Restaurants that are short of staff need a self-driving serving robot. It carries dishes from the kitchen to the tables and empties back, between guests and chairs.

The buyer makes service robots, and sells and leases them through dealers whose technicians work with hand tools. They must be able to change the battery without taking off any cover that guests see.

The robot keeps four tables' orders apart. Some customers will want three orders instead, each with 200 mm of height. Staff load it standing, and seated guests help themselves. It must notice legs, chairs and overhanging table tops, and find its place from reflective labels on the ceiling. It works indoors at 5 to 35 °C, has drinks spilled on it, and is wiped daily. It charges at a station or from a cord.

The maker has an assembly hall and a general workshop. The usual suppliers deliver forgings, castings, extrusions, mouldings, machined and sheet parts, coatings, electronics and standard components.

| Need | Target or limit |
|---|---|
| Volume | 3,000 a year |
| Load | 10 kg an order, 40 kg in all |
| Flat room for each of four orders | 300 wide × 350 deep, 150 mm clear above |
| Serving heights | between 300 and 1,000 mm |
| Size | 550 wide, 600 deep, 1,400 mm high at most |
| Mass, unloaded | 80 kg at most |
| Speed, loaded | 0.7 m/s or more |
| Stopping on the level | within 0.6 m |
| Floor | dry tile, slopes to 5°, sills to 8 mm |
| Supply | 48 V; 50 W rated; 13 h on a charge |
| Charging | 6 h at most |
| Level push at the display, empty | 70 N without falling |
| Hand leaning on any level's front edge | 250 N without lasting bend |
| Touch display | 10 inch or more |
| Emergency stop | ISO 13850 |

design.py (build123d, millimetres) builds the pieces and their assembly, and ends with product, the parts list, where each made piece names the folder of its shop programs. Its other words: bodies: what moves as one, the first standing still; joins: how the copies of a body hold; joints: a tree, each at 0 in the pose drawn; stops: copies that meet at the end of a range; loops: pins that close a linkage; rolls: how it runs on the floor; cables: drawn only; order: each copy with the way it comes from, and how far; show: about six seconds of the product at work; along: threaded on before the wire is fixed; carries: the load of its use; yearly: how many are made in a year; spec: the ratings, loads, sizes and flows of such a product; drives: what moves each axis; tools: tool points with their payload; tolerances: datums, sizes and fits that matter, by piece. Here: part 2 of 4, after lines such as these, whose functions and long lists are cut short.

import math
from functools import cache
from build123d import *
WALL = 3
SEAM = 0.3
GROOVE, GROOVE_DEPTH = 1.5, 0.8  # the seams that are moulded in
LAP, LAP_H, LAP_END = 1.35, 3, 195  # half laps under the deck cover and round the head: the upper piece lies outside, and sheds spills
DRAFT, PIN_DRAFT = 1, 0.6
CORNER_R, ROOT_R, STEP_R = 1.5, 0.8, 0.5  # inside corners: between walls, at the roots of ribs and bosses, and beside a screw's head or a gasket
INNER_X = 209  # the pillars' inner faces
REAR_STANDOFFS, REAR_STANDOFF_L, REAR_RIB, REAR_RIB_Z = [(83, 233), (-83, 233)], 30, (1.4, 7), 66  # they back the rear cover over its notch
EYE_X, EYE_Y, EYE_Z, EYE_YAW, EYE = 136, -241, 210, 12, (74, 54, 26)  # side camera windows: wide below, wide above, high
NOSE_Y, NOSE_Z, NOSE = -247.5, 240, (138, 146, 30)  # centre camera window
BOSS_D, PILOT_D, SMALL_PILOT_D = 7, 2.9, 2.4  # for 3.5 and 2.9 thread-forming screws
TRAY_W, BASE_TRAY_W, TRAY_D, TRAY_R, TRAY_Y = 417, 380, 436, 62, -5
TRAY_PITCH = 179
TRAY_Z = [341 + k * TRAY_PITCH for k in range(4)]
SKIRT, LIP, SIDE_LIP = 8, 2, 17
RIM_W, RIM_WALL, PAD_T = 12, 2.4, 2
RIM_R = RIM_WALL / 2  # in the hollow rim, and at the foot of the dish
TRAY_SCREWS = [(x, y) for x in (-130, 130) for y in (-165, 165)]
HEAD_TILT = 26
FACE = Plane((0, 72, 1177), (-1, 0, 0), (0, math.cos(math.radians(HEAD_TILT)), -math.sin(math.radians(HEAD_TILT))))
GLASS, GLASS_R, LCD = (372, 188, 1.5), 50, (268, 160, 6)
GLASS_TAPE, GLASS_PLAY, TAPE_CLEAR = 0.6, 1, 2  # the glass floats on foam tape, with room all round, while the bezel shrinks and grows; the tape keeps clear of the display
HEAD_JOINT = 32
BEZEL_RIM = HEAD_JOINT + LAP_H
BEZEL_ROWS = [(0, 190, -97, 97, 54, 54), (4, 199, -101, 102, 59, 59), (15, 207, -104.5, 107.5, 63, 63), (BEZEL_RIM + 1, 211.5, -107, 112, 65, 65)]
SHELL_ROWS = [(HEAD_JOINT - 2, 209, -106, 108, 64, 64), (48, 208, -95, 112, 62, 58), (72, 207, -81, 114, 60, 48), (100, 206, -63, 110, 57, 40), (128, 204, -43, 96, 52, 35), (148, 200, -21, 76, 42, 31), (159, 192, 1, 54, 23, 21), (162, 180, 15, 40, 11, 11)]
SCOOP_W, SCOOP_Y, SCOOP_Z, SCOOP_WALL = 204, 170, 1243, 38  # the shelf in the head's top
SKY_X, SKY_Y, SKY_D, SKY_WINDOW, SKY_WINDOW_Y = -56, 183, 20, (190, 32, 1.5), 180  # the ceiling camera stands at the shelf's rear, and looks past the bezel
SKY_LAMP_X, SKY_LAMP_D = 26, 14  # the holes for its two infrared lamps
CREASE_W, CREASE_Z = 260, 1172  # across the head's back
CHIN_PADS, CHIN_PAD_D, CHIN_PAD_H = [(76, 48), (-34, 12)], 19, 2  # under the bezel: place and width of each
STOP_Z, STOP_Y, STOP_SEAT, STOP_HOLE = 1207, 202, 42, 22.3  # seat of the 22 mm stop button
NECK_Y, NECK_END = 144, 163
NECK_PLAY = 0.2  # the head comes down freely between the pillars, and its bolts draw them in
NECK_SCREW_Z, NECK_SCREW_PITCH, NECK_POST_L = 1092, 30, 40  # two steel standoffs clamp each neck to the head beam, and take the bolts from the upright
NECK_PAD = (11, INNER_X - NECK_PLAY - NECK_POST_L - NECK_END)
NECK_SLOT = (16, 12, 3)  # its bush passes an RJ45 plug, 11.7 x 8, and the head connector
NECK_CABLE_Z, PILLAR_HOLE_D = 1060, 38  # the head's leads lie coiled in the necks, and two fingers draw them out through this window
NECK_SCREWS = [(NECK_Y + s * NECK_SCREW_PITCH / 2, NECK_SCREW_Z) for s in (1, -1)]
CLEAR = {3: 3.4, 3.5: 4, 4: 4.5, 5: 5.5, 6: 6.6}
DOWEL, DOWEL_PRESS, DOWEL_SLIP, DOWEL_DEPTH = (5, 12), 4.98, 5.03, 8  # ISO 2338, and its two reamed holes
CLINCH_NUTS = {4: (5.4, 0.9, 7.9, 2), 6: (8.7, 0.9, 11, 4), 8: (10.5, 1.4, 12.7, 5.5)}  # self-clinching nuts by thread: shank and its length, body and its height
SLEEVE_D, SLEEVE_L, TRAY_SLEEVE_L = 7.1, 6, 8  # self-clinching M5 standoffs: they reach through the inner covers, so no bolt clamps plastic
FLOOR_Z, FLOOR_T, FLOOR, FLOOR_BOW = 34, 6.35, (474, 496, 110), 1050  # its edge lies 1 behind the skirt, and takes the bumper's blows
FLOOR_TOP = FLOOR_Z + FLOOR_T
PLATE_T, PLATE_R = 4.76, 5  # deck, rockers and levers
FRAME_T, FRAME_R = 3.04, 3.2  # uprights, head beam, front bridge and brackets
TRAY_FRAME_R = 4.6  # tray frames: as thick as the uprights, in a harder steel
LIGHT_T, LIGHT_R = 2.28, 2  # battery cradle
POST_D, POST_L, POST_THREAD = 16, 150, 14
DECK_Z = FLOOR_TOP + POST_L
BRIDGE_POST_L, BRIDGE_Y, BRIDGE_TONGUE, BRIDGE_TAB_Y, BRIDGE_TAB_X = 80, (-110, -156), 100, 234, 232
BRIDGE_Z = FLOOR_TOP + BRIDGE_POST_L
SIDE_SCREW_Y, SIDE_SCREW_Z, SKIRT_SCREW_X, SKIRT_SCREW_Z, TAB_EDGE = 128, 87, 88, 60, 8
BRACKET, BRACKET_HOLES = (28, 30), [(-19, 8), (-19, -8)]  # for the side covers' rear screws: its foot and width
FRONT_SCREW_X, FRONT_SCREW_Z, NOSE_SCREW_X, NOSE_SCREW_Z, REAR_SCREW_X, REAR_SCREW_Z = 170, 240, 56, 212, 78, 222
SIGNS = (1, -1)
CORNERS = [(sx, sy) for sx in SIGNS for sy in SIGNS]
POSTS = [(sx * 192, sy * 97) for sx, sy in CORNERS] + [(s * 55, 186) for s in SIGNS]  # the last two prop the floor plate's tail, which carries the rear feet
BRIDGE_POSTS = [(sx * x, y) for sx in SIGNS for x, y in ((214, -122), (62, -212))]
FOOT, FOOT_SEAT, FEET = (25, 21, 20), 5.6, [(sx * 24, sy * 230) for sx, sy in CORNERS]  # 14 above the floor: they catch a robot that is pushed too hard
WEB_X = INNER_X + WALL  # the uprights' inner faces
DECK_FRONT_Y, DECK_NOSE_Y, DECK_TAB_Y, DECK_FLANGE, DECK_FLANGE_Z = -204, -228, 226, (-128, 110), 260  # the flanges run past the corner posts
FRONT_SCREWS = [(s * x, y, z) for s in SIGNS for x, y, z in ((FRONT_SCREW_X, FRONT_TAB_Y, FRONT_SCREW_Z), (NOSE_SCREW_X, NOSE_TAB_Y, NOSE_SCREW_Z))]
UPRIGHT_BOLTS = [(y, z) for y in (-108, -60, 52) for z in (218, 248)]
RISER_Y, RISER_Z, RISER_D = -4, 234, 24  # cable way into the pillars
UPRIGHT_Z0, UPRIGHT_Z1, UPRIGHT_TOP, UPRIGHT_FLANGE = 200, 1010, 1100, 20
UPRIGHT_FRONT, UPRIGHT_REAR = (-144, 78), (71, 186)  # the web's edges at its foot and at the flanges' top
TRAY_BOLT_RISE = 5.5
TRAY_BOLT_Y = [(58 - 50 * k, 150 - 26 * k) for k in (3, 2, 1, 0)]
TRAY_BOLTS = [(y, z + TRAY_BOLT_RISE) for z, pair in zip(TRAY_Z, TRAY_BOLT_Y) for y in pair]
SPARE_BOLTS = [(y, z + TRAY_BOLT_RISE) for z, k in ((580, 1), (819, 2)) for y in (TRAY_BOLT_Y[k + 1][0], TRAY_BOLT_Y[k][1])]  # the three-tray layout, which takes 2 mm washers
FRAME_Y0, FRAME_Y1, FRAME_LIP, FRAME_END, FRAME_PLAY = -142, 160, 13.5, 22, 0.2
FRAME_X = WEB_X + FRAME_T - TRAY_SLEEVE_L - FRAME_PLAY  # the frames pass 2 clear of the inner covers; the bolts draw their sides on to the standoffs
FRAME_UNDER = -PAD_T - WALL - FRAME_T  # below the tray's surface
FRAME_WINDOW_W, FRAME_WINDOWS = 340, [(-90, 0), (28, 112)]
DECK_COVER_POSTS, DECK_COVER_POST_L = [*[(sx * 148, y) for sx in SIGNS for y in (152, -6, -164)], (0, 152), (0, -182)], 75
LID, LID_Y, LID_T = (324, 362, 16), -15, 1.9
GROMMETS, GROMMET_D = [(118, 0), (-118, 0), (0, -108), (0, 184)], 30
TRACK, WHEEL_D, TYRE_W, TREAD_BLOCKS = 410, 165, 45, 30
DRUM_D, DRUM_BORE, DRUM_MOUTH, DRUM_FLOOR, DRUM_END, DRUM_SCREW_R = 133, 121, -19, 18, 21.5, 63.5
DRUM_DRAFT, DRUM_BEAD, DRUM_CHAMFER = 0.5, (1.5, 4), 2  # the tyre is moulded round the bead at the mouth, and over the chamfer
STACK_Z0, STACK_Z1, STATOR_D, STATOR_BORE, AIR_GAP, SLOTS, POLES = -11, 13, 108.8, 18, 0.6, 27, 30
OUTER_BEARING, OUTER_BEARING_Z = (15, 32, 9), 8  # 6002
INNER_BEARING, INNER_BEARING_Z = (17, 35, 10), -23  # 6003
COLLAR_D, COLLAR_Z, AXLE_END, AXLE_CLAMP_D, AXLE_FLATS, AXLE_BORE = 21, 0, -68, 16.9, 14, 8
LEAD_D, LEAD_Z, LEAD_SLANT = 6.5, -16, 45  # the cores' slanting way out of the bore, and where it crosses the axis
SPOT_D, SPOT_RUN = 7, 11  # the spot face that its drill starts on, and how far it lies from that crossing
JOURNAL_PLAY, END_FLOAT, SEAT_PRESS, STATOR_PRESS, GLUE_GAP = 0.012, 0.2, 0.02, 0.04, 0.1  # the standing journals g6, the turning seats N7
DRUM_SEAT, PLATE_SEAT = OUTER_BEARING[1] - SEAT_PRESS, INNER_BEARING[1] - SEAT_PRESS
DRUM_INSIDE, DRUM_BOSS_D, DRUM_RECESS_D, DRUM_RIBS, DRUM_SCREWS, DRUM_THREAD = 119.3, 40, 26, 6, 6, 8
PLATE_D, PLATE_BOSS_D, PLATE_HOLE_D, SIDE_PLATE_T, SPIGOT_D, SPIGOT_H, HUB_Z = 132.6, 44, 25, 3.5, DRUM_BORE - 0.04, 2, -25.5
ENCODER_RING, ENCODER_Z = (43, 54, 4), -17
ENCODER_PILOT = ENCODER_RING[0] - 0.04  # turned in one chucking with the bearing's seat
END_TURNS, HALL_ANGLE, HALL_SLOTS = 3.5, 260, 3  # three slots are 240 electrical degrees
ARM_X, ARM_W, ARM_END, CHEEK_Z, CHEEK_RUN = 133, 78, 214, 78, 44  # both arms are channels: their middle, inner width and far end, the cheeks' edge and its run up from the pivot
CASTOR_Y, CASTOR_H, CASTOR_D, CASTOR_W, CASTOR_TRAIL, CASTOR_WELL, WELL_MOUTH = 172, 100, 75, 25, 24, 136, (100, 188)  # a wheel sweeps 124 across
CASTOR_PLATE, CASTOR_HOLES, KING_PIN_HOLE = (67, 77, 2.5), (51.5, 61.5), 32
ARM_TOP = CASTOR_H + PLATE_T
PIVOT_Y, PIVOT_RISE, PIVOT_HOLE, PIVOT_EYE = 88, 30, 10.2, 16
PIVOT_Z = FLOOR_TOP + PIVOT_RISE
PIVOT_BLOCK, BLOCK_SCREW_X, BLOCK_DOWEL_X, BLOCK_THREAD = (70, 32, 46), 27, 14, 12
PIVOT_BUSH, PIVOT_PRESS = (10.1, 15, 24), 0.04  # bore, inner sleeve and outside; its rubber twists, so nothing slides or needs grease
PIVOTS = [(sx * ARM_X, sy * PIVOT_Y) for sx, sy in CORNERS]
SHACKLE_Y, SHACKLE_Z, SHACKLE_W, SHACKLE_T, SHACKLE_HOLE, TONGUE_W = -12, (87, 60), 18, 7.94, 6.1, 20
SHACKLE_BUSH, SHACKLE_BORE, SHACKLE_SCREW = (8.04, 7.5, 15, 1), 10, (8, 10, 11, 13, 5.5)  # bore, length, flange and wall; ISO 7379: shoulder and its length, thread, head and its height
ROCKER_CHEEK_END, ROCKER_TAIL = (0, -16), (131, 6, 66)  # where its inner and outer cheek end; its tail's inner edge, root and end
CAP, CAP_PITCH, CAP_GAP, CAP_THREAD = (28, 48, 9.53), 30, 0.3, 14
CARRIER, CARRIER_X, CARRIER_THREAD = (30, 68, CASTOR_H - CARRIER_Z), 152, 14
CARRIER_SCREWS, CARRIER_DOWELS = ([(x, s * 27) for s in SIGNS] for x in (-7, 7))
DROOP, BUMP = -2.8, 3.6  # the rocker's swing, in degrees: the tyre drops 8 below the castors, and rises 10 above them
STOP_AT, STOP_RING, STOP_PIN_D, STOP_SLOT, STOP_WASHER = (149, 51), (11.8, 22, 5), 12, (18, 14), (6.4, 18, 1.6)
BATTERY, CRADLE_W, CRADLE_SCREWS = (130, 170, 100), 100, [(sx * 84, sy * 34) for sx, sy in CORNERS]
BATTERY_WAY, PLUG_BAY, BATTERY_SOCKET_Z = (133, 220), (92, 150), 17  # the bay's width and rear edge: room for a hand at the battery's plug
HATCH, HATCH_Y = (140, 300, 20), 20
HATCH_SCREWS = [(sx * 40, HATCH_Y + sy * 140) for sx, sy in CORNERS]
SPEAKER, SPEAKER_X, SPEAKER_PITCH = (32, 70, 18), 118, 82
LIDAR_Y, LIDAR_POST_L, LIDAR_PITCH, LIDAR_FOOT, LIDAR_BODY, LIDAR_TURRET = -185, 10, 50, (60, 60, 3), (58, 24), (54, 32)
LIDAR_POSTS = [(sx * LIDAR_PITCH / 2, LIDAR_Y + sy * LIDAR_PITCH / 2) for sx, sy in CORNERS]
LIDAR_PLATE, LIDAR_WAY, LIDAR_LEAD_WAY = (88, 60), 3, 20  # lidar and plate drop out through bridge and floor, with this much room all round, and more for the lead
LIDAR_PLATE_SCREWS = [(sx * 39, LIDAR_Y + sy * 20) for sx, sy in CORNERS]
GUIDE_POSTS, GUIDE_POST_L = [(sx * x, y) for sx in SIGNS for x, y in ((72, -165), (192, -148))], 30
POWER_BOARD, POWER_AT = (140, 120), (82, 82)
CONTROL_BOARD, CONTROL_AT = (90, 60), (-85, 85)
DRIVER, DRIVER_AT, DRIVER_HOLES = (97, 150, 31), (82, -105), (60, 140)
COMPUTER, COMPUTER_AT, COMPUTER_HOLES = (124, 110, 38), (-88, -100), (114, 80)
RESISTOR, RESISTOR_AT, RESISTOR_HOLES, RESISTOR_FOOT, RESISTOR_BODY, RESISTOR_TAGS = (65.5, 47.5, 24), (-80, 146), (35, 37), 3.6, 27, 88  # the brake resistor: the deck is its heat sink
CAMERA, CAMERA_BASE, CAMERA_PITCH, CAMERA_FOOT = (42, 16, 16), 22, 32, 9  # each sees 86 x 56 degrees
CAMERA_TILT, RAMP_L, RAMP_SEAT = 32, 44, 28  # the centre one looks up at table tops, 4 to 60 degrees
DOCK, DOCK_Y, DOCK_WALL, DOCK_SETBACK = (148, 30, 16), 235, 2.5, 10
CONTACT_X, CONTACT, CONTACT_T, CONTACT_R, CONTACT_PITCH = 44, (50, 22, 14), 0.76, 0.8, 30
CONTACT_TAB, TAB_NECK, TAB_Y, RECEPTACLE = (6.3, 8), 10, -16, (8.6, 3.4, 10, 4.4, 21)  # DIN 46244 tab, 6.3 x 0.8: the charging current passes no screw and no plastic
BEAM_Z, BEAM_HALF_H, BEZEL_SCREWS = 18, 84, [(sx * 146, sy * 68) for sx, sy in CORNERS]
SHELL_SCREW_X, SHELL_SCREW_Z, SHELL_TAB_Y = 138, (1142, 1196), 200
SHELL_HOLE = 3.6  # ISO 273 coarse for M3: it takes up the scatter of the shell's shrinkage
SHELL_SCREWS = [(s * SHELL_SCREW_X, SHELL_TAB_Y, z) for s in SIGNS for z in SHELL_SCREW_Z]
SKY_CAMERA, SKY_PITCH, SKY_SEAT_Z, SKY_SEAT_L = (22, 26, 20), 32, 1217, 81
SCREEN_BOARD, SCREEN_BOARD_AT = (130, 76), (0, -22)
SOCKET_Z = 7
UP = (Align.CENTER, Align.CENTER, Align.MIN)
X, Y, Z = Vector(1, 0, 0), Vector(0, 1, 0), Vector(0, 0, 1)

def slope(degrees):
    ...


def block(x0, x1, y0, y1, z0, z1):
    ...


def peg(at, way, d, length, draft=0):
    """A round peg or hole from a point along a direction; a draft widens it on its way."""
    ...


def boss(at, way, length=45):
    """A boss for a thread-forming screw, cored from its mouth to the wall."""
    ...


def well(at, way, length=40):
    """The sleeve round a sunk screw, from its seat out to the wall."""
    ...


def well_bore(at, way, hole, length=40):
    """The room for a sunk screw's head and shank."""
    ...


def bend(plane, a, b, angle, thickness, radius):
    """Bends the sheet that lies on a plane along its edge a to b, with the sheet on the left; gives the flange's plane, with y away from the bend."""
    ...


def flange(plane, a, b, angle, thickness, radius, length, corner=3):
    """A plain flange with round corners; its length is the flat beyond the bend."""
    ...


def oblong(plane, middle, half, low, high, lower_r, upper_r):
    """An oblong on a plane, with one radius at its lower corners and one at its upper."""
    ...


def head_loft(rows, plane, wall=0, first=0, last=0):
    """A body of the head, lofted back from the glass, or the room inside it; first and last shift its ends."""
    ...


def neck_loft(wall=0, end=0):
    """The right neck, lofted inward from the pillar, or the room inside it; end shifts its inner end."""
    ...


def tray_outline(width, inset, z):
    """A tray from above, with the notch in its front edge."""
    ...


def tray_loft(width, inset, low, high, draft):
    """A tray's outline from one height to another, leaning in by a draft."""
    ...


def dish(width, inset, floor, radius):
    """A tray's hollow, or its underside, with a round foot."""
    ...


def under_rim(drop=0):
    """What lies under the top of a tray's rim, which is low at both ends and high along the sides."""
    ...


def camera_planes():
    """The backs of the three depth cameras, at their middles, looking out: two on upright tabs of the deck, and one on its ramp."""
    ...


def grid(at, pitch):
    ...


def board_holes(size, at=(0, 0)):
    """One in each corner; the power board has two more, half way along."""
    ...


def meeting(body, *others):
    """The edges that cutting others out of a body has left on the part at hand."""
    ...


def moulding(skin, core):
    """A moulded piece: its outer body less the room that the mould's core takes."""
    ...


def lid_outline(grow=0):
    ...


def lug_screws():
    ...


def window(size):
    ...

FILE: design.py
def make_side_window():
    return window(EYE)


def make_centre_window():
    return window(NOSE)


@cache
def dock_block_skin():
    with BuildPart() as skin:
        with BuildSketch():
            RectangleRounded(*DOCK[:2], 4)
        extrude(amount=DOCK[2], taper=DRAFT)
        fillet(skin.edges().group_by(Axis.Z)[-1], 1)
        add([peg((x, -2, DOCK[2]), -Z, SMALL_PILOT_D, 10, -PIN_DRAFT) for x in contact_screws()], mode=Mode.SUBTRACT)
    return skin.part


@cache
def dock_block_core():
    with BuildPart() as core:
        with BuildSketch():
            RectangleRounded(DOCK[0] - 2 * DOCK_WALL, DOCK[1] - 2 * DOCK_WALL, 2)
        extrude(amount=DOCK[2] - DOCK_WALL, taper=DRAFT)
        fillet(core.edges().group_by(Axis.Z)[-1], DOCK_WALL / 2)
        add([boss((x, y - DOCK_Y, 0), Z) for x, y in dock_screws()], mode=Mode.SUBTRACT)
        add([peg((x, -2, DOCK[2] - 12), Z, 6, 12, DRAFT) for x in contact_screws()], mode=Mode.SUBTRACT)
        fillet([edge for root in core.faces().group_by(Axis.Z)[-1].sort_by(SortBy.AREA)[-1].inner_wires() for edge in root.edges()], ROOT_R)
        with BuildSketch(Plane.XZ.offset(8)):  # the mouth for the socket's nut and leads
            Trapezoid(26, DOCK[2] - DOCK_WALL - 0.5, 85, align=(Align.CENTER, Align.MIN))
        extrude(amount=12)
        add(block(-140, 140, -60, 60, -50, 0))
    return core.part


def contact_screws():
    return [s * CONTACT_X + side * CONTACT_PITCH / 2 for s, side in CORNERS]


def make_dock_block():
    """Carries the two charging contacts and the charger's socket."""
    with BuildPart() as dock:
        add(moulding(dock_block_skin(), dock_block_core()))
        add(peg((0, 0, SOCKET_Z), Y, 8.1, DOCK[1]), mode=Mode.SUBTRACT)
    return dock.part


def make_dock_contact():
    """Its face lies on the block's, which takes the dock's push; the screws only keep it there."""
    wide, deep, high = CONTACT
    edge = DOCK[1] / 2 - CONTACT_R
    with BuildPart() as contact:
        with BuildSketch() as top:
            with Locations((0, edge)):
                Rectangle(wide, deep, align=(Align.CENTER, Align.MAX))
                Rectangle(TAB_NECK, edge - TAB_Y, align=(Align.CENTER, Align.MAX))
            with Locations((0, TAB_Y)):
                Rectangle(*CONTACT_TAB, align=(Align.CENTER, Align.MAX))
            fillet(top.vertices().group_by(Axis.Y)[-2], 2)
            chamfer(top.vertices().group_by(Axis.Y)[0], 1)
            circles([(s * CONTACT_PITCH / 2, -2) for s in SIGNS], CLEAR[3])
            circles([(0, TAB_Y - CONTACT_TAB[1] / 2)], 1.7)  # for the receptacle's detent
        extrude(amount=CONTACT_T)
        flange(Plane.XY, (wide / 2, edge), (-wide / 2, edge), -90, CONTACT_T, CONTACT_R, high - 1, 2)
    return contact.part


# ---- Trays
@cache
def tray_skin(width):
    with BuildPart() as skin:
        add(tray_loft(width, 0, -SKIRT - 1, SIDE_LIP + 1, 1.5 * DRAFT) & under_rim())
        add(dish(width, RIM_W + 2, -PAD_T, RIM_R), mode=Mode.SUBTRACT)
        with Locations(*[(x, y, -PAD_T) for x, y in TRAY_SCREWS]):  # ISO 10642 M4, under the pad
            CounterSinkHole(CLEAR[4] / 2, 4.6, depth=WALL + 1, counter_sink_angle=90)
    return skin.part


@cache
def tray_core(width):
    """The underside: the rim is hollow, and its outer wall is open where the frame passes."""
    opening = SIDE_LIP - RIM_WALL if width == TRAY_W else -PAD_T - WALL + 0.2
    with BuildPart() as core:
        add(tray_loft(width, RIM_WALL, -SKIRT - 1, SIDE_LIP, 1.5 * DRAFT) & under_rim(RIM_WALL))
        add(dish(width, RIM_W + 2 - RIM_WALL + 0.3, -PAD_T - WALL, WALL), mode=Mode.SUBTRACT)
        walls = core.faces().filter_by(lambda face: abs(face.normal_at().Z) < 0.2)
        fillet([edge for edge in walls.edges() if min(v.Z for v in edge.vertices()) > LIP - RIM_WALL - 0.1], RIM_R)
        for s in SIGNS:
            with BuildSketch(Plane.YZ.offset(s * width / 2)):
                with Locations(((FRAME_Y0 + FRAME_Y1) / 2 - TRAY_Y, -SKIRT - 1)):
                    Trapezoid(FRAME_Y1 - FRAME_Y0 + 5, opening + SKIRT + 0.9, 87, align=(Align.CENTER, Align.MIN))
            extrude(amount=RIM_WALL + 2, both=True)
        add(block(-300, 300, -300, 300, -60, -SKIRT))
    return core.part


def make_tray():
    return moulding(tray_skin(TRAY_W), tray_core(TRAY_W))


def make_base_tray():
    return moulding(tray_skin(BASE_TRAY_W), tray_core(BASE_TRAY_W))


def pad(width):
    with BuildPart() as mat:
        extrude(tray_outline(width, RIM_W + 3, -PAD_T), PAD_T, dir=Z)
    return mat.part


def make_tray_pad():
    return pad(TRAY_W)


def make_base_pad():
    return pad(BASE_TRAY_W)


# ---- Head
@cache
def bezel_skin():
    with BuildPart() as skin:
        add(head_loft(BEZEL_ROWS, Plane.XY))
        for u, wide in CHIN_PADS:
            with BuildSketch(Plane.XY.offset(BEZEL_RIM + 1)):
                with Locations((u, BEZEL_ROWS[-1][2])):
                    RectangleRounded(wide, 2 * CHIN_PAD_H, 0.8 * CHIN_PAD_H)
            extrude(amount=-CHIN_PAD_D, taper=DRAFT)
        with BuildSketch():  # the glass lies flush
            RectangleRounded(GLASS[0] + 2 * GLASS_PLAY, GLASS[1] + 2 * GLASS_PLAY, GLASS_R + GLASS_PLAY)
        extrude(amount=GLASS[2] + GLASS_TAPE, both=True, mode=Mode.SUBTRACT)
        with BuildSketch():
            RectangleRounded(LCD[0] + 2, LCD[1] + 2, 2)
        extrude(amount=LCD[2], mode=Mode.SUBTRACT)
    return skin.part


@cache
def bezel_core():
    with BuildPart() as core:
        add(head_loft(BEZEL_ROWS, Plane.XY, 2.6, first=1.6 + GLASS_TAPE))
        add(block(-280, 280, -180, 180, BEZEL_RIM, 100))
        add(head_loft(BEZEL_ROWS, Plane.XY, LAP) & block(-280, 280, -180, 180, HEAD_JOINT, 100))  # the rebate for the shell's rim
        add([boss((u, v, BEAM_Z), -Z, BEAM_Z - 2) for u, v in BEZEL_SCREWS], mode=Mode.SUBTRACT)
    return core.part


def make_bezel():
    return moulding(bezel_skin(), bezel_core())


SCOOP = Plane((0, SCOOP_Y, SCOOP_Z), X, (0, slope(1.5 * DRAFT), 1))


def scoop(wall=0):
    """The room over the shelf in the head's top, grown by a wall."""
    ends = [oblong(Plane(SCOOP.from_local_coords((0, d)), X, -Y), 0, SCOOP_W / 2 + wall + (d + 40) * slope(2 * DRAFT), -wall, 60, 6 + wall, 6 + wall) for d in (-50, 70)]
    room = Solid.make_loft(ends, ruled=True).split(FACE.offset(SCOOP_WALL - wall), Keep.TOP)
    return room.fillet(CORNER_R + wall, room.faces().sort_by(Axis(FACE.origin, FACE.z_dir))[0].edges())


def stop_seat(wall, d):
    """The cup that the stop button sits in, or its back."""
    cup = peg((0, STOP_Y - wall, STOP_Z), Y, d, 50, 6)
    return cup.fillet(CORNER_R + wall, cup.edges().group_by(Axis.Y)[0])


def neck_way(side):
    """The neck with a seam round it: the hole that it passes in the head's shell."""
    way = neck_loft(-0.5, -2)
    return way if side > 0 else way.mirror(Plane.YZ)


def sky_holes():
    """For the ceiling camera's lens, and for a lamp on each side of it."""
    return [peg((SKY_X + x, SKY_Y, SCOOP_Z - WALL - 2), Z, d, 80) for x, d in ((0, SKY_D), (SKY_LAMP_X, SKY_LAMP_D), (-SKY_LAMP_X, SKY_LAMP_D))]


@cache
def head_shell_skin():
    with BuildPart() as skin:
        add(head_loft(SHELL_ROWS, FACE))
        add(scoop(), mode=Mode.SUBTRACT)
        add(stop_seat(0, STOP_SEAT), mode=Mode.SUBTRACT)
        add(peg((0, STOP_Y - WALL - 2, STOP_Z), Y, STOP_HOLE, 10), mode=Mode.SUBTRACT)
        add([well_bore(at, Y, SHELL_HOLE, 45) for at in SHELL_SCREWS], mode=Mode.SUBTRACT)
        add([neck_way(1), neck_way(-1), *sky_holes()], mode=Mode.SUBTRACT)
        add(block(-CREASE_W / 2, CREASE_W / 2, STOP_Y, 300, CREASE_Z - GROOVE, CREASE_Z + GROOVE) - head_loft(SHELL_ROWS, FACE, GROOVE_DEPTH), mode=Mode.SUBTRACT)
    return skin.part


@cache
def head_shell_core():
    room = head_loft(SHELL_ROWS, FACE, WALL)
    cups = [stop_seat(WALL, STOP_SEAT + 2 * WALL - 1), *[well(at, Y, 45) for at in SHELL_SCREWS]]
    with BuildPart() as core:
        add(room)
        add([scoop(WALL), *cups], mode=Mode.SUBTRACT)
        fillet(meeting(room, scoop(WALL)), CORNER_R)
        fillet(meeting(room, *cups), ROOT_R)
        add(FACE.location * block(-300, 300, -300, 300, -200, HEAD_JOINT + SEAM))
    return core.part


def make_head_shell():
    return moulding(head_shell_skin(), head_shell_core())


def make_top_window():
    with BuildPart() as pane:
        with BuildSketch():
            RectangleRounded(*SKY_WINDOW[:2], 5)
        extrude(amount=SKY_WINDOW[2])
    return pane.part


@cache
def neck_skin():
    with BuildPart() as skin:
        add(neck_loft())
        add([peg((NECK_END + NECK_PAD[1], y, z), -X, CLEAR[5], NECK_PAD[1], 1.5 * DRAFT) for y, z in NECK_SCREWS], mode=Mode.SUBTRACT)
        add([peg((NECK_END + SLEEVE_L - FRAME_T + SEAM, y, z), -X, SLEEVE_D + 0.2, 4, 1.5 * DRAFT) for y, z in NECK_SCREWS], mode=Mode.SUBTRACT)  # the beam's standoffs locate it
        with BuildSketch(Plane.YZ.offset(NECK_END + WALL)):
            with Locations((NECK_Y, NECK_SCREW_Z)):
                RectangleRounded(*NECK_SLOT)
        extrude(amount=-WALL, taper=-5 * DRAFT, mode=Mode.SUBTRACT)
    return skin.part


@cache
def neck_core():
    with BuildPart() as core:
        add(neck_loft(2.5, WALL))
        add([peg((NECK_END + NECK_PAD[1], y, z), -X, *NECK_PAD, 1.5 * DRAFT) for y, z in NECK_SCREWS], mode=Mode.SUBTRACT)
        add(block(INNER_X - NECK_PLAY, INNER_X + 60, 30, 260, 970, 1170))
    return core.part


def make_neck():
    return moulding(neck_skin(), neck_core())


# ---- Chassis: all of it
def circles(places, d):
    """Holes in the sketch at hand."""
    with Locations(*places):
        Circle(d / 2, mode=Mode.SUBTRACT)


def speaker_screws():
    return [(sx * SPEAKER_X, sy * SPEAKER_PITCH / 2) for sx, sy in CORNERS]


def dock_screws():
    return [(s * CONTACT_X, DOCK_Y - 6) for s in SIGNS]


def bracket_screws():
    return [(s * (BRIDGE_TAB_X + x), SIDE_SCREW_Y + y) for s in SIGNS for x, y in BRACKET_HOLES]


def in_blocks(offset):
    """Two places under each pivot block."""
    return [(x + s * offset, y) for x, y in PIVOTS for s in SIGNS]


def both_hands(places):
    """Places of the right side, then their mirror images."""
    return [(s * x, y) for s in SIGNS for x, y in places]


def make_floor_plate():
    with BuildPart() as plate:
        with BuildSketch() as outline:
            Rectangle(FLOOR[0], 2 * FLOOR[1])
            for s in SIGNS:
                with Locations((0, s * (FLOOR_BOW - FLOOR[1] / 2))):
                    Circle(FLOOR_BOW, mode=Mode.INTERSECT)
            fillet([v for v in outline.vertices() if abs(v.X) > FLOOR[0] / 2 - 1], FLOOR[2])
            with Locations((0, DOCK_Y + DOCK[1] / 2)):  # clear of the dock contacts
                RectangleRounded(DOCK[0] + 10, 2 * DOCK_SETBACK, 6, mode=Mode.SUBTRACT)
            with Locations(*both_hands([(TRACK / 2 + HUB_Z - 3.5 + 50, 0)])):  # drive wheels
                RectangleRounded(100, WHEEL_D + 3, 8, mode=Mode.SUBTRACT)
            with Locations(*both_hands([(CARRIER_X + 14, 0)])):  # cap and axle drop out with the motor
                RectangleRounded(CARRIER[0] + 32, CAP[1] + 4, 5, mode=Mode.SUBTRACT)
            with Locations((0, LIDAR_Y)):
                RectangleRounded(*[size + 2 * LIDAR_WAY for size in LIDAR_PLATE], 6, mode=Mode.SUBTRACT)
            RectangleRounded(*BATTERY_WAY, 8, mode=Mode.SUBTRACT)
            RectangleRounded(*PLUG_BAY, 12, align=(Align.CENTER, Align.MIN), mode=Mode.SUBTRACT)
            fillet([v for v in outline.vertices() if abs(v.X) > FLOOR[0] / 2 - 1 and abs(v.Y) < WHEEL_D / 2 + 2], 4)
            circles([(sx * ARM_X, sy * CASTOR_Y) for sx, sy in CORNERS], CASTOR_WELL)
            with Locations(*[(sx * sum(WELL_MOUTH) / 2, sy * (CASTOR_Y + CASTOR_WELL / 2)) for sx, sy in CORNERS]):  # the castors' wells open outward
                Rectangle(WELL_MOUTH[1] - WELL_MOUTH[0], CASTOR_WELL / 2, mode=Mode.SUBTRACT)
            fillet([v for v in outline.vertices() if round(abs(v.X), 3) in WELL_MOUTH and abs(v.Y) > CASTOR_Y], 2)
            circles(POSTS + BRIDGE_POSTS + in_blocks(BLOCK_SCREW_X) + both_hands([STOP_AT]), CLEAR[6])
            circles(in_blocks(BLOCK_DOWEL_X), DOWEL_SLIP)
            circles(CRADLE_SCREWS + HATCH_SCREWS + FEET + bracket_screws(), 5)
            circles(speaker_screws() + lug_screws() + REAR_STANDOFFS, 4)
            circles(dock_screws(), CLEAR[3.5] + 0.2)
            with Locations(*[(s * SPEAKER_X, y) for s in SIGNS for y in (-21, -7, 7, 21)]):  # sound
                SlotOverall(21, 7, mode=Mode.SUBTRACT)
        extrude(amount=FLOOR_T)
    return plate.part


def make_front_bridge():
    """Spans the front castors, and carries the lidar and the light guide; skirt and side covers are screwed to its tabs."""
    under, rise = Plane.XY.offset(BRIDGE_Z), FRAME_T + FRAME_R
    half, edge, tab, ear = BRIDGE_TAB_X - rise, rise - BRIDGE_TAB_Y, SKIRT_SCREW_X + TAB_EDGE, -2 * SIDE_SCREW_Y - BRIDGE_Y[0]
    down_to = lambda z: BRIDGE_Z - FRAME_R - z + TAB_EDGE
    with BuildPart() as bridge:
        with BuildSketch(under) as outline:
            right = [(half, BRIDGE_Y[0]), (half, BRIDGE_Y[1]), (BRIDGE_TONGUE, BRIDGE_Y[1]), (BRIDGE_TONGUE, edge)]
            Polygon(*right[::-1], *[(-x, y) for x, y in right], align=None)
            fillet([v for v in outline.vertices() if v.Y == BRIDGE_Y[1]], 6)
            with Locations((0, LIDAR_Y + LIDAR_LEAD_WAY / 2)):
                RectangleRounded(LIDAR_FOOT[0] + 4, LIDAR_FOOT[1] + 4 + LIDAR_LEAD_WAY, 6, mode=Mode.SUBTRACT)
            circles(BRIDGE_POSTS, CLEAR[6])
            circles(GUIDE_POSTS + LIDAR_PLATE_SCREWS, 4)
        extrude(amount=FRAME_T)
        flange(under, (-tab, edge), (tab, edge), -90, FRAME_T, FRAME_R, down_to(SKIRT_SCREW_Z), 5)
        for s in SIGNS:
            flange(under, *[(s * half, ear), (s * half, BRIDGE_Y[0])][::s], -90, FRAME_T, FRAME_R, down_to(SIDE_SCREW_Z), 5)
            add(peg((s * BRIDGE_TAB_X, -SIDE_SCREW_Y, SIDE_SCREW_Z), -s * X, 4, FRAME_T), mode=Mode.SUBTRACT)
            add(peg((s * SKIRT_SCREW_X, -BRIDGE_TAB_Y, SKIRT_SCREW_Z), Y, 4, FRAME_T), mode=Mode.SUBTRACT)
    return bridge.part


def make_lidar_plate():
    """Hangs under the front bridge, on screws that a straight driver reaches from below."""
    with BuildPart() as plate:
        with BuildSketch():
            with Locations((0, LIDAR_Y)):
                RectangleRounded(*LIDAR_PLATE, 5)
            circles(LIDAR_POSTS, 3)
            circles(LIDAR_PLATE_SCREWS, CLEAR[4])
        extrude(amount=FRAME_T)
    return plate.part


def make_cover_bracket():
    """Takes a side cover's rear screw; its upright face lies at x = 0."""
    (foot, wide), rise, high = BRACKET, FRAME_T + FRAME_R, SIDE_SCREW_Z - FLOOR_TOP
    with BuildPart() as bracket:
        with BuildSketch() as outline:
            with Locations((-foot, 0)):
                Rectangle(foot - rise, wide, align=(Align.MIN, Align.CENTER))
            fillet(outline.vertices().group_by(Axis.X)[0], 5)
            circles(BRACKET_HOLES, CLEAR[5])
        extrude(amount=FRAME_T)
        flange(Plane.XY, (-rise, -wide / 2), (-rise, wide / 2), 90, FRAME_T, FRAME_R, high - rise + TAB_EDGE, 5)
        add(peg((0, 0, high), -X, 4, FRAME_T), mode=Mode.SUBTRACT)
    return bracket.part


def board_posts():
    return board_holes(POWER_BOARD, POWER_AT) + board_holes(CONTROL_BOARD, CONTROL_AT)


def unit_screws():
    return grid(DRIVER_AT, DRIVER_HOLES) + grid(COMPUTER_AT, COMPUTER_HOLES)

def camera_screws():
    """The seats of the cameras' screws, behind the deck's tabs and under its ramp, each with the way out."""
    *sides, centre = camera_planes()
    backs = [(plane.from_local_coords((s * CAMERA_PITCH / 2, 0, -PLATE_T)), -plane.z_dir) for plane in sides for s in SIGNS]
    return backs + [(centre.from_local_coords((s * CAMERA_PITCH / 2, -CAMERA[1] / 2 - PLATE_T, CAMERA_FOOT)), -centre.y_dir) for s in SIGNS]


def make_deck_plate():
    """Carries the electronics, the cameras and both uprights."""
    deck, rise = Plane.XY.offset(DECK_Z), PLATE_T + PLATE_R
    half, edge, tab, seat_half, ear = WEB_X - rise, DECK_TAB_Y - rise, REAR_SCREW_X + 12, CAMERA_PITCH / 2 + 7, 12
    eye = camera_planes()[0]
    near, far = (eye.from_local_coords((s * seat_half, 0, -rise)) for s in (-1, 1))
    with BuildPart() as plate:
        with BuildSketch(deck) as outline:
            right = [(NOSE_SCREW_X - ear - 6, DECK_FRONT_Y), (NOSE_SCREW_X - ear, DECK_NOSE_Y), (NOSE_SCREW_X + ear, DECK_NOSE_Y), (near.X - 8, near.Y + 4), (near.X, near.Y), (far.X, far.Y),
                     (FRONT_SCREW_X - ear - 4, DECK_FRONT_Y), (FRONT_SCREW_X + ear + 4, DECK_FRONT_Y), (half, -150), (half, 150), (160, 196), (tab + 4, edge)]
            Polygon(*right, *[(-x, y) for x, y in right[::-1]], align=None)
            fillet([v for v in outline.vertices() if 149 < abs(v.Y) < 151 or 195 < v.Y < 197], 20)
            circles(POSTS, CLEAR[6])
            circles(GROMMETS, GROMMET_D)
            circles(DECK_COVER_POSTS + unit_screws() + grid(RESISTOR_AT, RESISTOR_HOLES), 4)
            circles(board_posts(), 3)
        extrude(amount=PLATE_T)
        flange(deck, (-seat_half, DECK_FRONT_Y), (seat_half, DECK_FRONT_Y), CAMERA_TILT, PLATE_T, PLATE_R, RAMP_L, 5)
        flange(deck, (tab, edge), (-tab, edge), 90, PLATE_T, PLATE_R, REAR_SCREW_Z + 12 - DECK_Z - rise, 5)
        for s in SIGNS:
            flange(deck, *[(s * half, y) for y in DECK_FLANGE][::s], 90, PLATE_T, PLATE_R, DECK_FLANGE_Z - DECK_Z - rise, 6)
            flange(deck, *[(s * p.X, p.Y) for p in (near, far)][::s], 90, PLATE_T, PLATE_R, 22, 5)
            add([peg((s * WEB_X, y, z), -s * X, CLINCH_NUTS[6][0], PLATE_T) for y, z in UPRIGHT_BOLTS], mode=Mode.SUBTRACT)
            add(peg((s * WEB_X, RISER_Y, RISER_Z), -s * X, RISER_D, PLATE_T), mode=Mode.SUBTRACT)
            add(peg((s * REAR_SCREW_X, DECK_TAB_Y, REAR_SCREW_Z), -Y, CLEAR[3.5] + 0.2, PLATE_T), mode=Mode.SUBTRACT)
        for x, y, z in FRONT_SCREWS:
            flange(deck, (x - ear, y + rise), (x + ear, y + rise), 90, PLATE_T, PLATE_R, z + 9 - DECK_Z - rise, 5)
            add(peg((x, y, z), Y, CLEAR[3.5] + 0.2, PLATE_T), mode=Mode.SUBTRACT)
        add([peg(at, -way, CLEAR[3], PLATE_T) for at, way in camera_screws()], mode=Mode.SUBTRACT)
        add([peg(plane.origin, -plane.z_dir, 12, PLATE_T) for plane in camera_planes()[:2]], mode=Mode.SUBTRACT)  # USB plugs
    return plate.part


@cache
def make_upright_right():
    web = Plane.YZ.offset(WEB_X)
    (front0, front1), (rear0, rear1) = UPRIGHT_FRONT, UPRIGHT_REAR
    with BuildPart() as upright:
        with BuildSketch(web) as outline:
            Polygon((front0, UPRIGHT_Z0), (rear0, UPRIGHT_Z0), (rear1, UPRIGHT_Z1), (NECK_Y + 30, UPRIGHT_TOP), (NECK_Y - 30, UPRIGHT_TOP), (front1, UPRIGHT_Z1), align=None)
            fillet(outline.vertices().group_by(Axis.Y)[-1], 14)
            circles(UPRIGHT_BOLTS, CLEAR[6])
            circles([(RISER_Y, RISER_Z)], RISER_D)
            circles(TRAY_BOLTS + SPARE_BOLTS + NECK_SCREWS, SLEEVE_D)
            circles([(NECK_Y, NECK_CABLE_Z)], PILLAR_HOLE_D)
            circles([(sum(pair) / 2 + 18, z + TRAY_PITCH * 0.6) for z, pair in zip(TRAY_Z, TRAY_BOLT_Y)][::3], 60)  # lightening
        extrude(amount=FRAME_T)
        for a, b in (((rear0, UPRIGHT_Z0), (rear1, UPRIGHT_Z1)), ((front1, UPRIGHT_Z1), (front0, UPRIGHT_Z0))):
            flange(web, a, b, 90, FRAME_T, FRAME_R, UPRIGHT_FLANGE - FRAME_T - FRAME_R, 4)
    return upright.part


def make_upright_left():
    with BuildPart() as upright:
        add(mirror(make_upright_right(), Plane.YZ, mode=Mode.PRIVATE))
    return upright.part


def make_tray_frame():
    """Two side beams and three cross beams in one piece; z = 0 is the tray's surface."""
    under = Plane.XY.offset(FRAME_UNDER)
    half, reach = FRAME_X - FRAME_T - TRAY_FRAME_R, TRAY_SCREWS[-1]
    with BuildPart() as frame:
        with BuildSketch(under) as outline:
            right = [(reach[0] + 12, TRAY_Y - reach[1] - FRAME_END), (half - 20, FRAME_Y0), (half, FRAME_Y0), (half, FRAME_Y1), (half - 20, FRAME_Y1), (reach[0] + 12, TRAY_Y + reach[1] + FRAME_END)]
            Polygon(*right, *[(-x, y) for x, y in right[::-1]], align=None)
            fillet([v for v in outline.vertices() if abs(v.X) < half - 1], 16)
            for front, rear in FRAME_WINDOWS:
                with Locations((0, (front + rear) / 2)):
                    RectangleRounded(FRAME_WINDOW_W, rear - front, 30, mode=Mode.SUBTRACT)
            circles([(x, y + TRAY_Y) for x, y in TRAY_SCREWS], CLINCH_NUTS[4][0])
        extrude(amount=FRAME_T)
        for s in SIGNS:
            flange(under, *[(s * half, FRAME_Y0), (s * half, FRAME_Y1)][::s], 90, FRAME_T, TRAY_FRAME_R, FRAME_LIP + PAD_T + WALL - TRAY_FRAME_R, 5)
            add([peg((s * FRAME_X, y, TRAY_BOLT_RISE), -s * X, CLEAR[5], FRAME_T) for pair in TRAY_BOLT_Y for y in pair], mode=Mode.SUBTRACT)
    return frame.part


def make_head_beam():
    """Joins the necks, and carries bezel, shell, screen computer and ceiling camera."""
    front, rise = FACE.offset(BEAM_Z), FRAME_T + FRAME_R
    half, tab_y, low, high = NECK_END - rise, SHELL_TAB_Y - rise, -64, 24
    tilt = math.radians(HEAD_TILT)
    shelf = (SKY_SEAT_Z - rise - FACE.origin.Z + (BEAM_Z + rise) * math.sin(tilt)) / math.cos(tilt)
    shelf_half = SKY_PITCH / 2 + 6
    with BuildPart() as beam:
        with BuildSketch(front):
            RectangleRounded(2 * half, 2 * BEAM_HALF_H, 12)
            with Locations((-SKY_X, shelf)):
                Rectangle(2 * shelf_half + 8, 60, align=(Align.CENTER, Align.MIN), mode=Mode.SUBTRACT)
            with Locations((-20, 42)):  # the display's ribbon
                RectangleRounded(70, 20, 6, mode=Mode.SUBTRACT)
            circles(BEZEL_SCREWS, CLEAR[3.5] + 0.2)
            circles(board_holes(SCREEN_BOARD, SCREEN_BOARD_AT), 3)
        extrude(amount=FRAME_T)
        flange(front, (-SKY_X + shelf_half, shelf), (-SKY_X - shelf_half, shelf), 90 - HEAD_TILT, FRAME_T, FRAME_R, SKY_SEAT_L)
        add([peg((SKY_X + s * SKY_PITCH / 2, SKY_Y, SKY_SEAT_Z), -Z, 3, FRAME_T) for s in SIGNS], mode=Mode.SUBTRACT)
        for s in SIGNS:
            cheek = bend(front, *[(s * half, low), (s * half, high)][::s], 90, FRAME_T, FRAME_R)
            flat = lambda y, z: tuple(cheek.to_local_coords(Vector(-s * NECK_END, y, z)))[:2]
            foot, way = NECK_SCREW_Z - 8, NECK_SLOT[0] / 2
            tab = [flat(tab_y, z + d) for z, d in zip(SHELL_SCREW_Z, (-13, 9))]
            with BuildSketch(cheek) as outline:
                Polygon((s * (high - low) / 2, 0), flat(NECK_Y - 28, foot), flat(NECK_Y - way, foot), flat(NECK_Y - way, foot + 16), flat(NECK_Y + way, foot + 16), flat(NECK_Y + way, foot), flat(NECK_Y + 20, foot), *tab, (s * (low - high) / 2, 0), align=None)
                fillet(outline.vertices().sort_by_distance(flat(NECK_Y + 20, foot))[0], 8)
                circles([flat(y, z) for y, z in NECK_SCREWS], SLEEVE_D)
            extrude(amount=FRAME_T, dir=cheek.z_dir)
            flange(cheek, *tab[::s], 90, FRAME_T, FRAME_R, half - SHELL_SCREW_X + 9)
        add([peg(at, -Y, 3, FRAME_T) for at in SHELL_SCREWS], mode=Mode.SUBTRACT)
    return beam.part


def make_battery_cradle():
    top = Plane.XY.offset(BATTERY[2])
    half, end = BATTERY[0] / 2 + SEAM - LIGHT_R + 1, BATTERY[1] / 2 + SEAM - LIGHT_R + 1
    with BuildPart() as cradle:
        with BuildSketch(top):
            RectangleRounded(2 * half, 2 * end, 8)
            RectangleRounded(64, 100, 20, mode=Mode.SUBTRACT)
        extrude(amount=LIGHT_T)
        for s in SIGNS:
            flange(top, (s * 36, s * end), (-s * 36, s * end), -90, LIGHT_T, LIGHT_R, 24)
            high = BATTERY[2] - LIGHT_T - 2 * LIGHT_R
            leg = flange(top, (s * half, -s * CRADLE_W / 2), (s * half, s * CRADLE_W / 2), -90, LIGHT_T, LIGHT_R, high, 0)
            flange(leg, (CRADLE_W / 2, high), (-CRADLE_W / 2, high), 90, LIGHT_T, LIGHT_R, 24)
        add([peg((x, y, 0), Z, CLEAR[5], LIGHT_T) for x, y in CRADLE_SCREWS], mode=Mode.SUBTRACT)
    return cradle.part


def make_battery_hatch():
    """Closes the floor under the battery and its plug, and presses it into its cradle."""
    with BuildPart() as hatch:
        with BuildSketch():
            with Locations((0, HATCH_Y)):
                RectangleRounded(*HATCH)
            circles(HATCH_SCREWS, CLEAR[5])
        extrude(amount=FRAME_T)
    return hatch.part


def make_service_lid():
    """Lies flush in the deck cover, under the lowest tray; its gasket and sealing washers keep spills out."""
    with BuildPart() as lid:
        with BuildSketch():
            add(lid_outline())
            circles(DECK_COVER_POSTS, CLEAR[4])
        extrude(amount=LID_T)
    return lid.part


def turned(profile):
    """Revolves a profile of radii and heights about z."""
    with BuildSketch(Plane.XZ) as section:
        Polygon(*profile, align=None)
    revolve(section.sketch, Axis.Z)


def tapped_ends(length):
    """M6 in both ends of a post."""
    add([peg((0, 0, 0), Z, 6, POST_THREAD), peg((0, 0, length), -Z, 6, POST_THREAD)], mode=Mode.SUBTRACT)


def post(length):
    with BuildPart() as bar:
        Cylinder(POST_D / 2, length, align=UP)
        chamfer(bar.edges().filter_by(GeomType.CIRCLE), 0.5)
        tapped_ends(length)
    return bar.part


def make_deck_post():
    return post(POST_L)


def make_bridge_post():
    return post(BRIDGE_POST_L)


def tube(bore, d, length, edge=0):
    with BuildPart() as sleeve:
        Cylinder(d / 2, length, align=UP)
        Cylinder(bore / 2, length, align=UP, mode=Mode.SUBTRACT)
        if edge:
            chamfer(sleeve.edges().filter_by(GeomType.CIRCLE), edge)
    return sleeve.part


# ---- Running gear: all of it
WEB = Plane.XY.offset(CASTOR_H)  # the underside of the arms' webs
WEB_EDGES = [ARM_X + s * (ARM_W / 2 - PLATE_R) for s in (-1, 1)]


def castor_holes(way):
    """In the web at hand, for the front or the rear castor."""
    circles(grid((ARM_X, way * CASTOR_Y), CASTOR_HOLES), CLINCH_NUTS[8][0])
    circles([(ARM_X, way * CASTOR_Y)], KING_PIN_HOLE)


def cheek(side, way, end, inward, pins=()):
    """The inner or the outer cheek of the front or the rear arm: shallow beside the castor and deep at the pivot; inward is the rest of its edge."""
    x, eye = WEB_EDGES[side > 0], PIVOT_Z - PIVOT_EYE
    leg = bend(WEB, *[(x, y) for y in sorted((way * ARM_END, end))][::side], -90, PLATE_T, PLATE_R)
    flat = lambda y, z: tuple(leg.to_local_coords(Vector(x + side * PLATE_R, y, z)))[:2]
    edge = [(way * ARM_END, CHEEK_Z), (way * (PIVOT_Y + CHEEK_RUN), CHEEK_Z), (way * (PIVOT_Y + PIVOT_EYE / 2), eye), *inward]
    with BuildSketch(leg) as outline:
        Polygon(*[flat(y, z) for y, z in [(way * ARM_END, CASTOR_H - PLATE_R), *edge, (end, CASTOR_H - PLATE_R)][::side * -way]], align=None)
        fillet([v for v in outline.vertices() if v.Y > 1], 6)
        circles([flat(way * PIVOT_Y, PIVOT_Z)], PIVOT_HOLE)
        for z in pins:
            circles([flat(SHACKLE_Y, z)], SHACKLE_HOLE)
    extrude(outline.sketch, PLATE_T, dir=leg.z_dir)


@cache
def make_rocker_right():
    (inner, outer), (tail, root, end) = WEB_EDGES, ROCKER_TAIL
    with BuildPart() as rocker:
        with BuildSketch(WEB) as web:
            Polygon((inner, -ARM_END), (outer, -ARM_END), (outer, end), (tail, end), (tail, root), (inner, root), align=None)
            fillet([v for v in web.vertices() if v.Y >= root], 5)
            castor_holes(-1)
            circles([(CARRIER_X + x, y) for x, y in CARRIER_SCREWS], CLEAR[6])
            circles([(CARRIER_X + x, y) for x, y in CARRIER_DOWELS], DOWEL_SLIP)
            with Locations(STOP_AT):
                SlotOverall(*STOP_SLOT, rotation=90, mode=Mode.SUBTRACT)
        extrude(amount=PLATE_T)
        for side, stop, pins in zip((-1, 1), ROCKER_CHEEK_END, (SHACKLE_Z[:1], ())):
            cheek(side, -1, stop, [(PIVOT_EYE / 2 - PIVOT_Y, PIVOT_Z - PIVOT_EYE), (CHEEK_RUN - PIVOT_Y, CHEEK_Z), (stop, CHEEK_Z)], pins)
    return rocker.part


@cache
def make_lever_right():
    (inner, outer), start, eye = WEB_EDGES, PIVOT_Y - PIVOT_EYE, PIVOT_Z - PIVOT_EYE
    tip, low, high = SHACKLE_Y - TONGUE_W / 2, SHACKLE_Z[1] - TONGUE_W / 2, SHACKLE_Z[1] + TONGUE_W / 2
    with BuildPart() as lever:
        with BuildSketch(WEB):
            Polygon((inner, start), (outer, start), (outer, ARM_END), (inner, ARM_END), align=None)
            castor_holes(1)
        extrude(amount=PLATE_T)
        cheek(1, 1, start, [(start, eye)])
        cheek(-1, 1, start, [(start, low), (tip, low), (tip, high), (start - CHEEK_RUN, high), (start, CHEEK_Z)], SHACKLE_Z[1:])  # with the tongue
    return lever.part


def make_rocker_left():
    with BuildPart() as rocker:
        add(mirror(make_rocker_right(), Plane.YZ, mode=Mode.PRIVATE))
    return rocker.part


def make_lever_left():
    with BuildPart() as lever:
        add(mirror(make_lever_right(), Plane.YZ, mode=Mode.PRIVATE))
    return lever.part


def make_shackle():
    length = SHACKLE_Z[0] - SHACKLE_Z[1]
    with BuildPart() as shackle:
        with BuildSketch():
            SlotCenterToCenter(length, SHACKLE_W)
        extrude(amount=-SHACKLE_T)
        with Locations(*[(s * length / 2, 0) for s in SIGNS]):  # H7, with room for the bend of the bushes' flanges
            CounterSinkHole(SHACKLE_BORE / 2, SHACKLE_BORE / 2 + SHACKLE_BUSH[3], counter_sink_angle=90)
    return shackle.part


def make_pivot_block():
    """Two dowels set it square on the floor plate, and so the drive wheel."""
    mouth, bore = Vector(PIVOT_BLOCK[0] / 2, 0, PIVOT_RISE), PIVOT_BUSH[2]
    with BuildPart() as pivot:
        Box(*PIVOT_BLOCK, align=UP)
        add([peg(mouth, -X, bore, PIVOT_BLOCK[0]), peg(mouth, -X, bore + 2, 1, -45)], mode=Mode.SUBTRACT)  # H7, with a lead-in
        add([peg((s * BLOCK_SCREW_X, 0, 0), Z, 6, BLOCK_THREAD) for s in SIGNS], mode=Mode.SUBTRACT)  # M6
        depth = DOWEL_DEPTH + 1.5  # then the drill's point
        add([(peg((0, 0, 0), Z, DOWEL_PRESS, depth) + Solid.make_cone(DOWEL_PRESS / 2, 0, 1.5, Plane.XY.offset(depth))).translate(X * s * BLOCK_DOWEL_X) for s in SIGNS], mode=Mode.SUBTRACT)
    return pivot.part


def stop_face(swing, z):
    """The height at which a face of the rocker's web meets the far edge of a stop ring."""
    return PIVOT_Z + (PIVOT_Y + STOP_AT[1] + STOP_RING[1] / 2) * slope(swing) + (z - PIVOT_Z) / math.cos(math.radians(swing))


STOP_SHOULDER, STOP_POST_L = round(stop_face(DROOP, CASTOR_H) - STOP_RING[2] - FLOOR_TOP, 1), round(stop_face(BUMP, ARM_TOP) + STOP_RING[2] - FLOOR_TOP, 1)


def make_stop_post():
    """Passes the rocker's tail, with a rubber ring on its shoulder and one under its washer."""
    body, pin = STOP_RING[1] / 2, STOP_PIN_D / 2
    with BuildPart() as stop:
        turned([(0, 0), (body - 0.5, 0), (body, 0.5), (body, STOP_SHOULDER), (pin, STOP_SHOULDER), (pin, STOP_POST_L - 0.5), (pin - 0.5, STOP_POST_L), (0, STOP_POST_L)])
        tapped_ends(STOP_POST_L)
    return stop.part


def make_wheel_carrier():
    """Dowelled and bolted under the rocker's web; the cap clamps the axle's flats in its slot."""
    high = CARRIER[2]
    with BuildPart() as carrier:
        Box(*CARRIER, align=UP)
        Box(CARRIER[0], AXLE_CLAMP_D + 0.2, AXLE_FLATS - CAP_GAP, align=UP, mode=Mode.SUBTRACT)
        add([peg((0, s * CAP_PITCH / 2, 0), Z, 6, CAP_THREAD) for s in SIGNS], mode=Mode.SUBTRACT)  # M6
        add([peg((x, y, high), -Z, 6, CARRIER_THREAD) for x, y in CARRIER_SCREWS], mode=Mode.SUBTRACT)  # M6
        add([peg((x, y, high), -Z, DOWEL_PRESS, DOWEL_DEPTH + 1) for x, y in CARRIER_DOWELS], mode=Mode.SUBTRACT)
    return carrier.part


def make_axle_cap():
    with BuildPart() as cap:
        with BuildSketch():
            RectangleRounded(*CAP[:2], 3)
            circles([(0, s * CAP_PITCH / 2) for s in SIGNS], CLEAR[6])
        extrude(amount=CAP[2])
    return cap.part


# ---- Hub motor: all of it
def axle_profile():
    """Radii and heights from the clamped end out: clamp, inner bearing, collar, stator, outer bearing."""
    clamp, inner, stator, outer = AXLE_CLAMP_D / 2, (INNER_BEARING[0] - JOURNAL_PLAY) / 2, (STATOR_BORE + STATOR_PRESS) / 2, (OUTER_BEARING[0] - JOURNAL_PLAY) / 2
    collar, shoulder, end = INNER_BEARING_Z + INNER_BEARING[2], OUTER_BEARING_Z - END_FLOAT, OUTER_BEARING_Z + OUTER_BEARING[2]
    return [(clamp - 0.5, AXLE_END), (clamp, AXLE_END + 0.5), (clamp, INNER_BEARING_Z - 1), (inner, INNER_BEARING_Z - 0.5), (inner, collar), (COLLAR_D / 2, collar), (COLLAR_D / 2, COLLAR_Z), (stator, COLLAR_Z),
            (stator, shoulder - 0.4), (stator - 0.4, shoulder), (outer, shoulder), (outer, end - 0.5), (outer - 0.5, end)]


LEAD_WAY = Vector(-slope(LEAD_SLANT), 0, 1).normalized()
BORE_END = LEAD_Z + LEAD_D / 2


def make_axle():
    profile = axle_profile()
    with BuildPart() as axle:
        turned([(0, AXLE_END), *profile, (0, profile[-1][1])])
        with Locations(*[(s * (AXLE_FLATS / 2 + 5), 0, AXLE_END) for s in SIGNS]):  # the flats take the motor's torque
            Box(10, 20, CARRIER[0], align=UP, mode=Mode.SUBTRACT)
        add([peg((0, 0, AXLE_END), Z, AXLE_BORE, BORE_END - AXLE_END), peg((0, 0, LEAD_Z), LEAD_WAY, LEAD_D, COLLAR_D)], mode=Mode.SUBTRACT)  # cable way
        add(peg(Z * LEAD_Z + LEAD_WAY * SPOT_RUN, LEAD_WAY, SPOT_D, COLLAR_D), mode=Mode.SUBTRACT)  # spot face
    return axle.part


def drum_radius(z):
    return DRUM_D / 2 - (z - DRUM_MOUTH) * slope(DRUM_DRAFT)


def drum_rim(mouth=DRUM_MOUTH):
    """Radii and heights of the drum's outside, from its face to its mouth: chamfer, rim and bead."""
    (proud, wide), edge = DRUM_BEAD, DRUM_END - DRUM_CHAMFER
    step = DRUM_MOUTH + wide
    return [(drum_radius(DRUM_END) - DRUM_CHAMFER, DRUM_END), (drum_radius(edge), edge), (drum_radius(step + proud), step + proud), (drum_radius(step) + proud, step), (drum_radius(mouth) + proud, mouth)]


def polar(radius, count):
    return [(radius * math.cos(math.tau * k / count), radius * math.sin(math.tau * k / count)) for k in range(count)]


def drum_body(mouth, inside):
    """The drum with its ribs, for a given mouth and inside of rim and bearing boss."""
    hub, seat = DRUM_BOSS_D / 2, OUTER_BEARING_Z + OUTER_BEARING[2]
    rim, pocket = inside
    with BuildPart() as drum:
        turned([(0, DRUM_END), *drum_rim(mouth), *rim, (DRUM_INSIDE / 2, STACK_Z1), (DRUM_INSIDE / 2 - 0.1, DRUM_FLOOR - 1), (DRUM_INSIDE / 2 - 1.1, DRUM_FLOOR),
                (hub + 1.5, DRUM_FLOOR), (hub + 0.5, DRUM_FLOOR - 1), (hub, OUTER_BEARING_Z), *pocket, (DRUM_RECESS_D / 2, seat), (DRUM_RECESS_D / 2 - 1, DRUM_FLOOR), (0, DRUM_FLOOR)])
        with BuildSketch(Plane.XY.offset(DRUM_FLOOR + 1)):
            with PolarLocations(hub + 6, DRUM_RIBS):
                Rectangle(16, 3)
        extrude(amount=-5, taper=4)
    return drum.part


def make_drum():
    bore, seat = DRUM_BORE / 2, DRUM_SEAT / 2
    rim = [(bore + 0.3, DRUM_MOUTH), (bore, DRUM_MOUTH + 0.3), (bore, STACK_Z1)]
    pocket = [(seat + 0.5, OUTER_BEARING_Z), (seat, OUTER_BEARING_Z + 0.5), (seat, OUTER_BEARING_Z + OUTER_BEARING[2])]
    with BuildPart() as drum:
        add(drum_body(DRUM_MOUTH, (rim, pocket)))
        add([peg((x, y, DRUM_MOUTH), Z, 3, DRUM_THREAD) for x, y in polar(DRUM_SCREW_R, DRUM_SCREWS)], mode=Mode.SUBTRACT)  # M3
    return drum.part


def side_plate_body(spigot, hub_top):
    """The side plate, for a given spigot, and a given pilot and bearing pocket on its hub."""
    back, hub = DRUM_MOUTH - SIDE_PLATE_T, PLATE_BOSS_D / 2
    with BuildPart() as plate:
        turned([(PLATE_HOLE_D / 2 + 0.2, HUB_Z), (hub - 1, HUB_Z), (hub + 2, back), (PLATE_D / 2 - 0.1, back), *spigot, (SPIGOT_D / 2 - 3, DRUM_MOUTH + SPIGOT_H), (SPIGOT_D / 2 - 4, DRUM_MOUTH),
                (hub + 0.6, DRUM_MOUTH), (hub + 0.5, ENCODER_Z), *hub_top])
    return plate.part


def make_side_plate():
    seat, top, tip = PLATE_SEAT / 2, INNER_BEARING_Z + INNER_BEARING[2], DRUM_MOUTH + SPIGOT_H
    spigot = [(PLATE_D / 2, DRUM_MOUTH), (SPIGOT_D / 2, DRUM_MOUTH), (SPIGOT_D / 2, tip - 0.4), (SPIGOT_D / 2 - 0.4, tip)]
    pilot = [(ENCODER_PILOT / 2, ENCODER_Z), (ENCODER_PILOT / 2, top - 0.4), (ENCODER_PILOT / 2 - 0.4, top)]
    with BuildPart() as plate:
        add(side_plate_body(spigot, [*pilot, (seat + 0.5, top), (seat, top - 0.5), (seat, INNER_BEARING_Z), (PLATE_HOLE_D / 2, INNER_BEARING_Z)]))
        add([peg((x, y, DRUM_MOUTH), -Z, CLEAR[3], SIDE_PLATE_T) for x, y in polar(DRUM_SCREW_R, DRUM_SCREWS)], mode=Mode.SUBTRACT)
    return plate.part


def make_tyre():
    """Vulcanised on to the drum; it closes behind the bead, clear of the side plate, and over the chamfer."""
    half, tread, rim, lip = TYRE_W / 2, WHEEL_D / 2, drum_rim(), PLATE_D / 2 + 0.3
    with BuildPart() as tyre:
        with BuildSketch(Plane.XZ) as section:
            Polygon((lip + 0.2, -half), (tread - 0.8, -half), (tread, -3), (tread, 3), (tread - 0.8, half), (rim[0][0] + 0.2, half), *rim, (lip, DRUM_MOUTH), align=None)
            fillet([v for v in section.vertices() if abs(v.Y) == half and v.X > tread - 2], 7)
        revolve(axis=Axis.Z)
        for s in SIGNS:  # tread grooves, staggered
            with BuildSketch(Plane.XY.offset(s * 4)):
                with PolarLocations(tread, TREAD_BLOCKS, start_angle=s * 90 / TREAD_BLOCKS):
                    Rectangle(6, 3)
            extrude(amount=s * half, mode=Mode.SUBTRACT)
    return tyre.part


@cache
def make_stator_stack():
    with BuildPart() as stack:
        with BuildSketch(Plane.XY.offset(STACK_Z0)):
            Circle(STATOR_D / 2)
            Circle(STATOR_D / 2 - 2.4, mode=Mode.SUBTRACT)
            with PolarLocations(STATOR_D / 2, SLOTS, start_angle=180 / SLOTS):  # slot openings
                Rectangle(8, 2, mode=Mode.SUBTRACT)
            with PolarLocations(44, SLOTS):  # teeth
                Rectangle(18, 4.4)
            Circle(36)
            Circle(31, mode=Mode.SUBTRACT)
        extrude(amount=STACK_Z1 - STACK_Z0)
        turned([(STATOR_BORE / 2, COLLAR_Z), (12, COLLAR_Z), (15, 3), (32, 3), (32, 7), (STATOR_BORE / 2, 7)])  # hub
    return stack.part


def make_stator_windings():
    with BuildPart() as coils:
        with PolarLocations(44, SLOTS):
            with Locations((0, 0, (STACK_Z0 + STACK_Z1) / 2)):
                Box(15, 9.6, STACK_Z1 - STACK_Z0 + 2 * END_TURNS)
                Box(16, 4.4, STACK_Z1 - STACK_Z0, mode=Mode.SUBTRACT)
    return coils.part


def make_magnet_ring():
    face = STATOR_D / 2 + AIR_GAP
    with BuildPart() as ring:
        with BuildSketch(Plane.XY.offset(STACK_Z0)):
            Circle((DRUM_BORE - GLUE_GAP) / 2)
            Circle(face, mode=Mode.SUBTRACT)
            with PolarLocations(face, POLES):  # gaps between the magnets
                Rectangle(5, 1, mode=Mode.SUBTRACT)
        extrude(amount=STACK_Z1 - STACK_Z0)
        chamfer(ring.edges().filter_by(GeomType.CIRCLE).group_by(SortBy.RADIUS)[-1], 0.4)
    return ring.part


def make_encoder_board():
    """An arc on the windings' ends: three Hall sensors stand in slot openings at the air gap, and the reader faces the encoder ring's rim."""
    under, gap, reader, step = STACK_Z0 - END_TURNS, STATOR_D / 2, ENCODER_RING[1] / 2 + 0.5, HALL_SLOTS * 360 / SLOTS
    with BuildPart() as board:
        with BuildSketch(Plane.XZ.rotated((0, 0, HALL_ANGLE - step - 5))):
            Polygon((reader + 1, under), (gap, under), (gap, under - 1.2), (reader + 1, under - 1.2), align=None)
        revolve(axis=Axis.Z, revolution_arc=2 * step + 10)
        with Locations((0, 0, under)):
            with PolarLocations(gap - 1.1, 3, HALL_ANGLE - step, 3 * step):
                Box(1.8, 1.8, END_TURNS + 5, align=UP)
            with PolarLocations(reader + 1.5, 1, HALL_ANGLE):
                Box(3, 5, 4)
    return board.part


def bearing_rings(size, shoulder):
    bore, d, width = size
    return tube(bore, shoulder, width, 0.3), tube(shoulder + 0.4, d, width, 0.3)
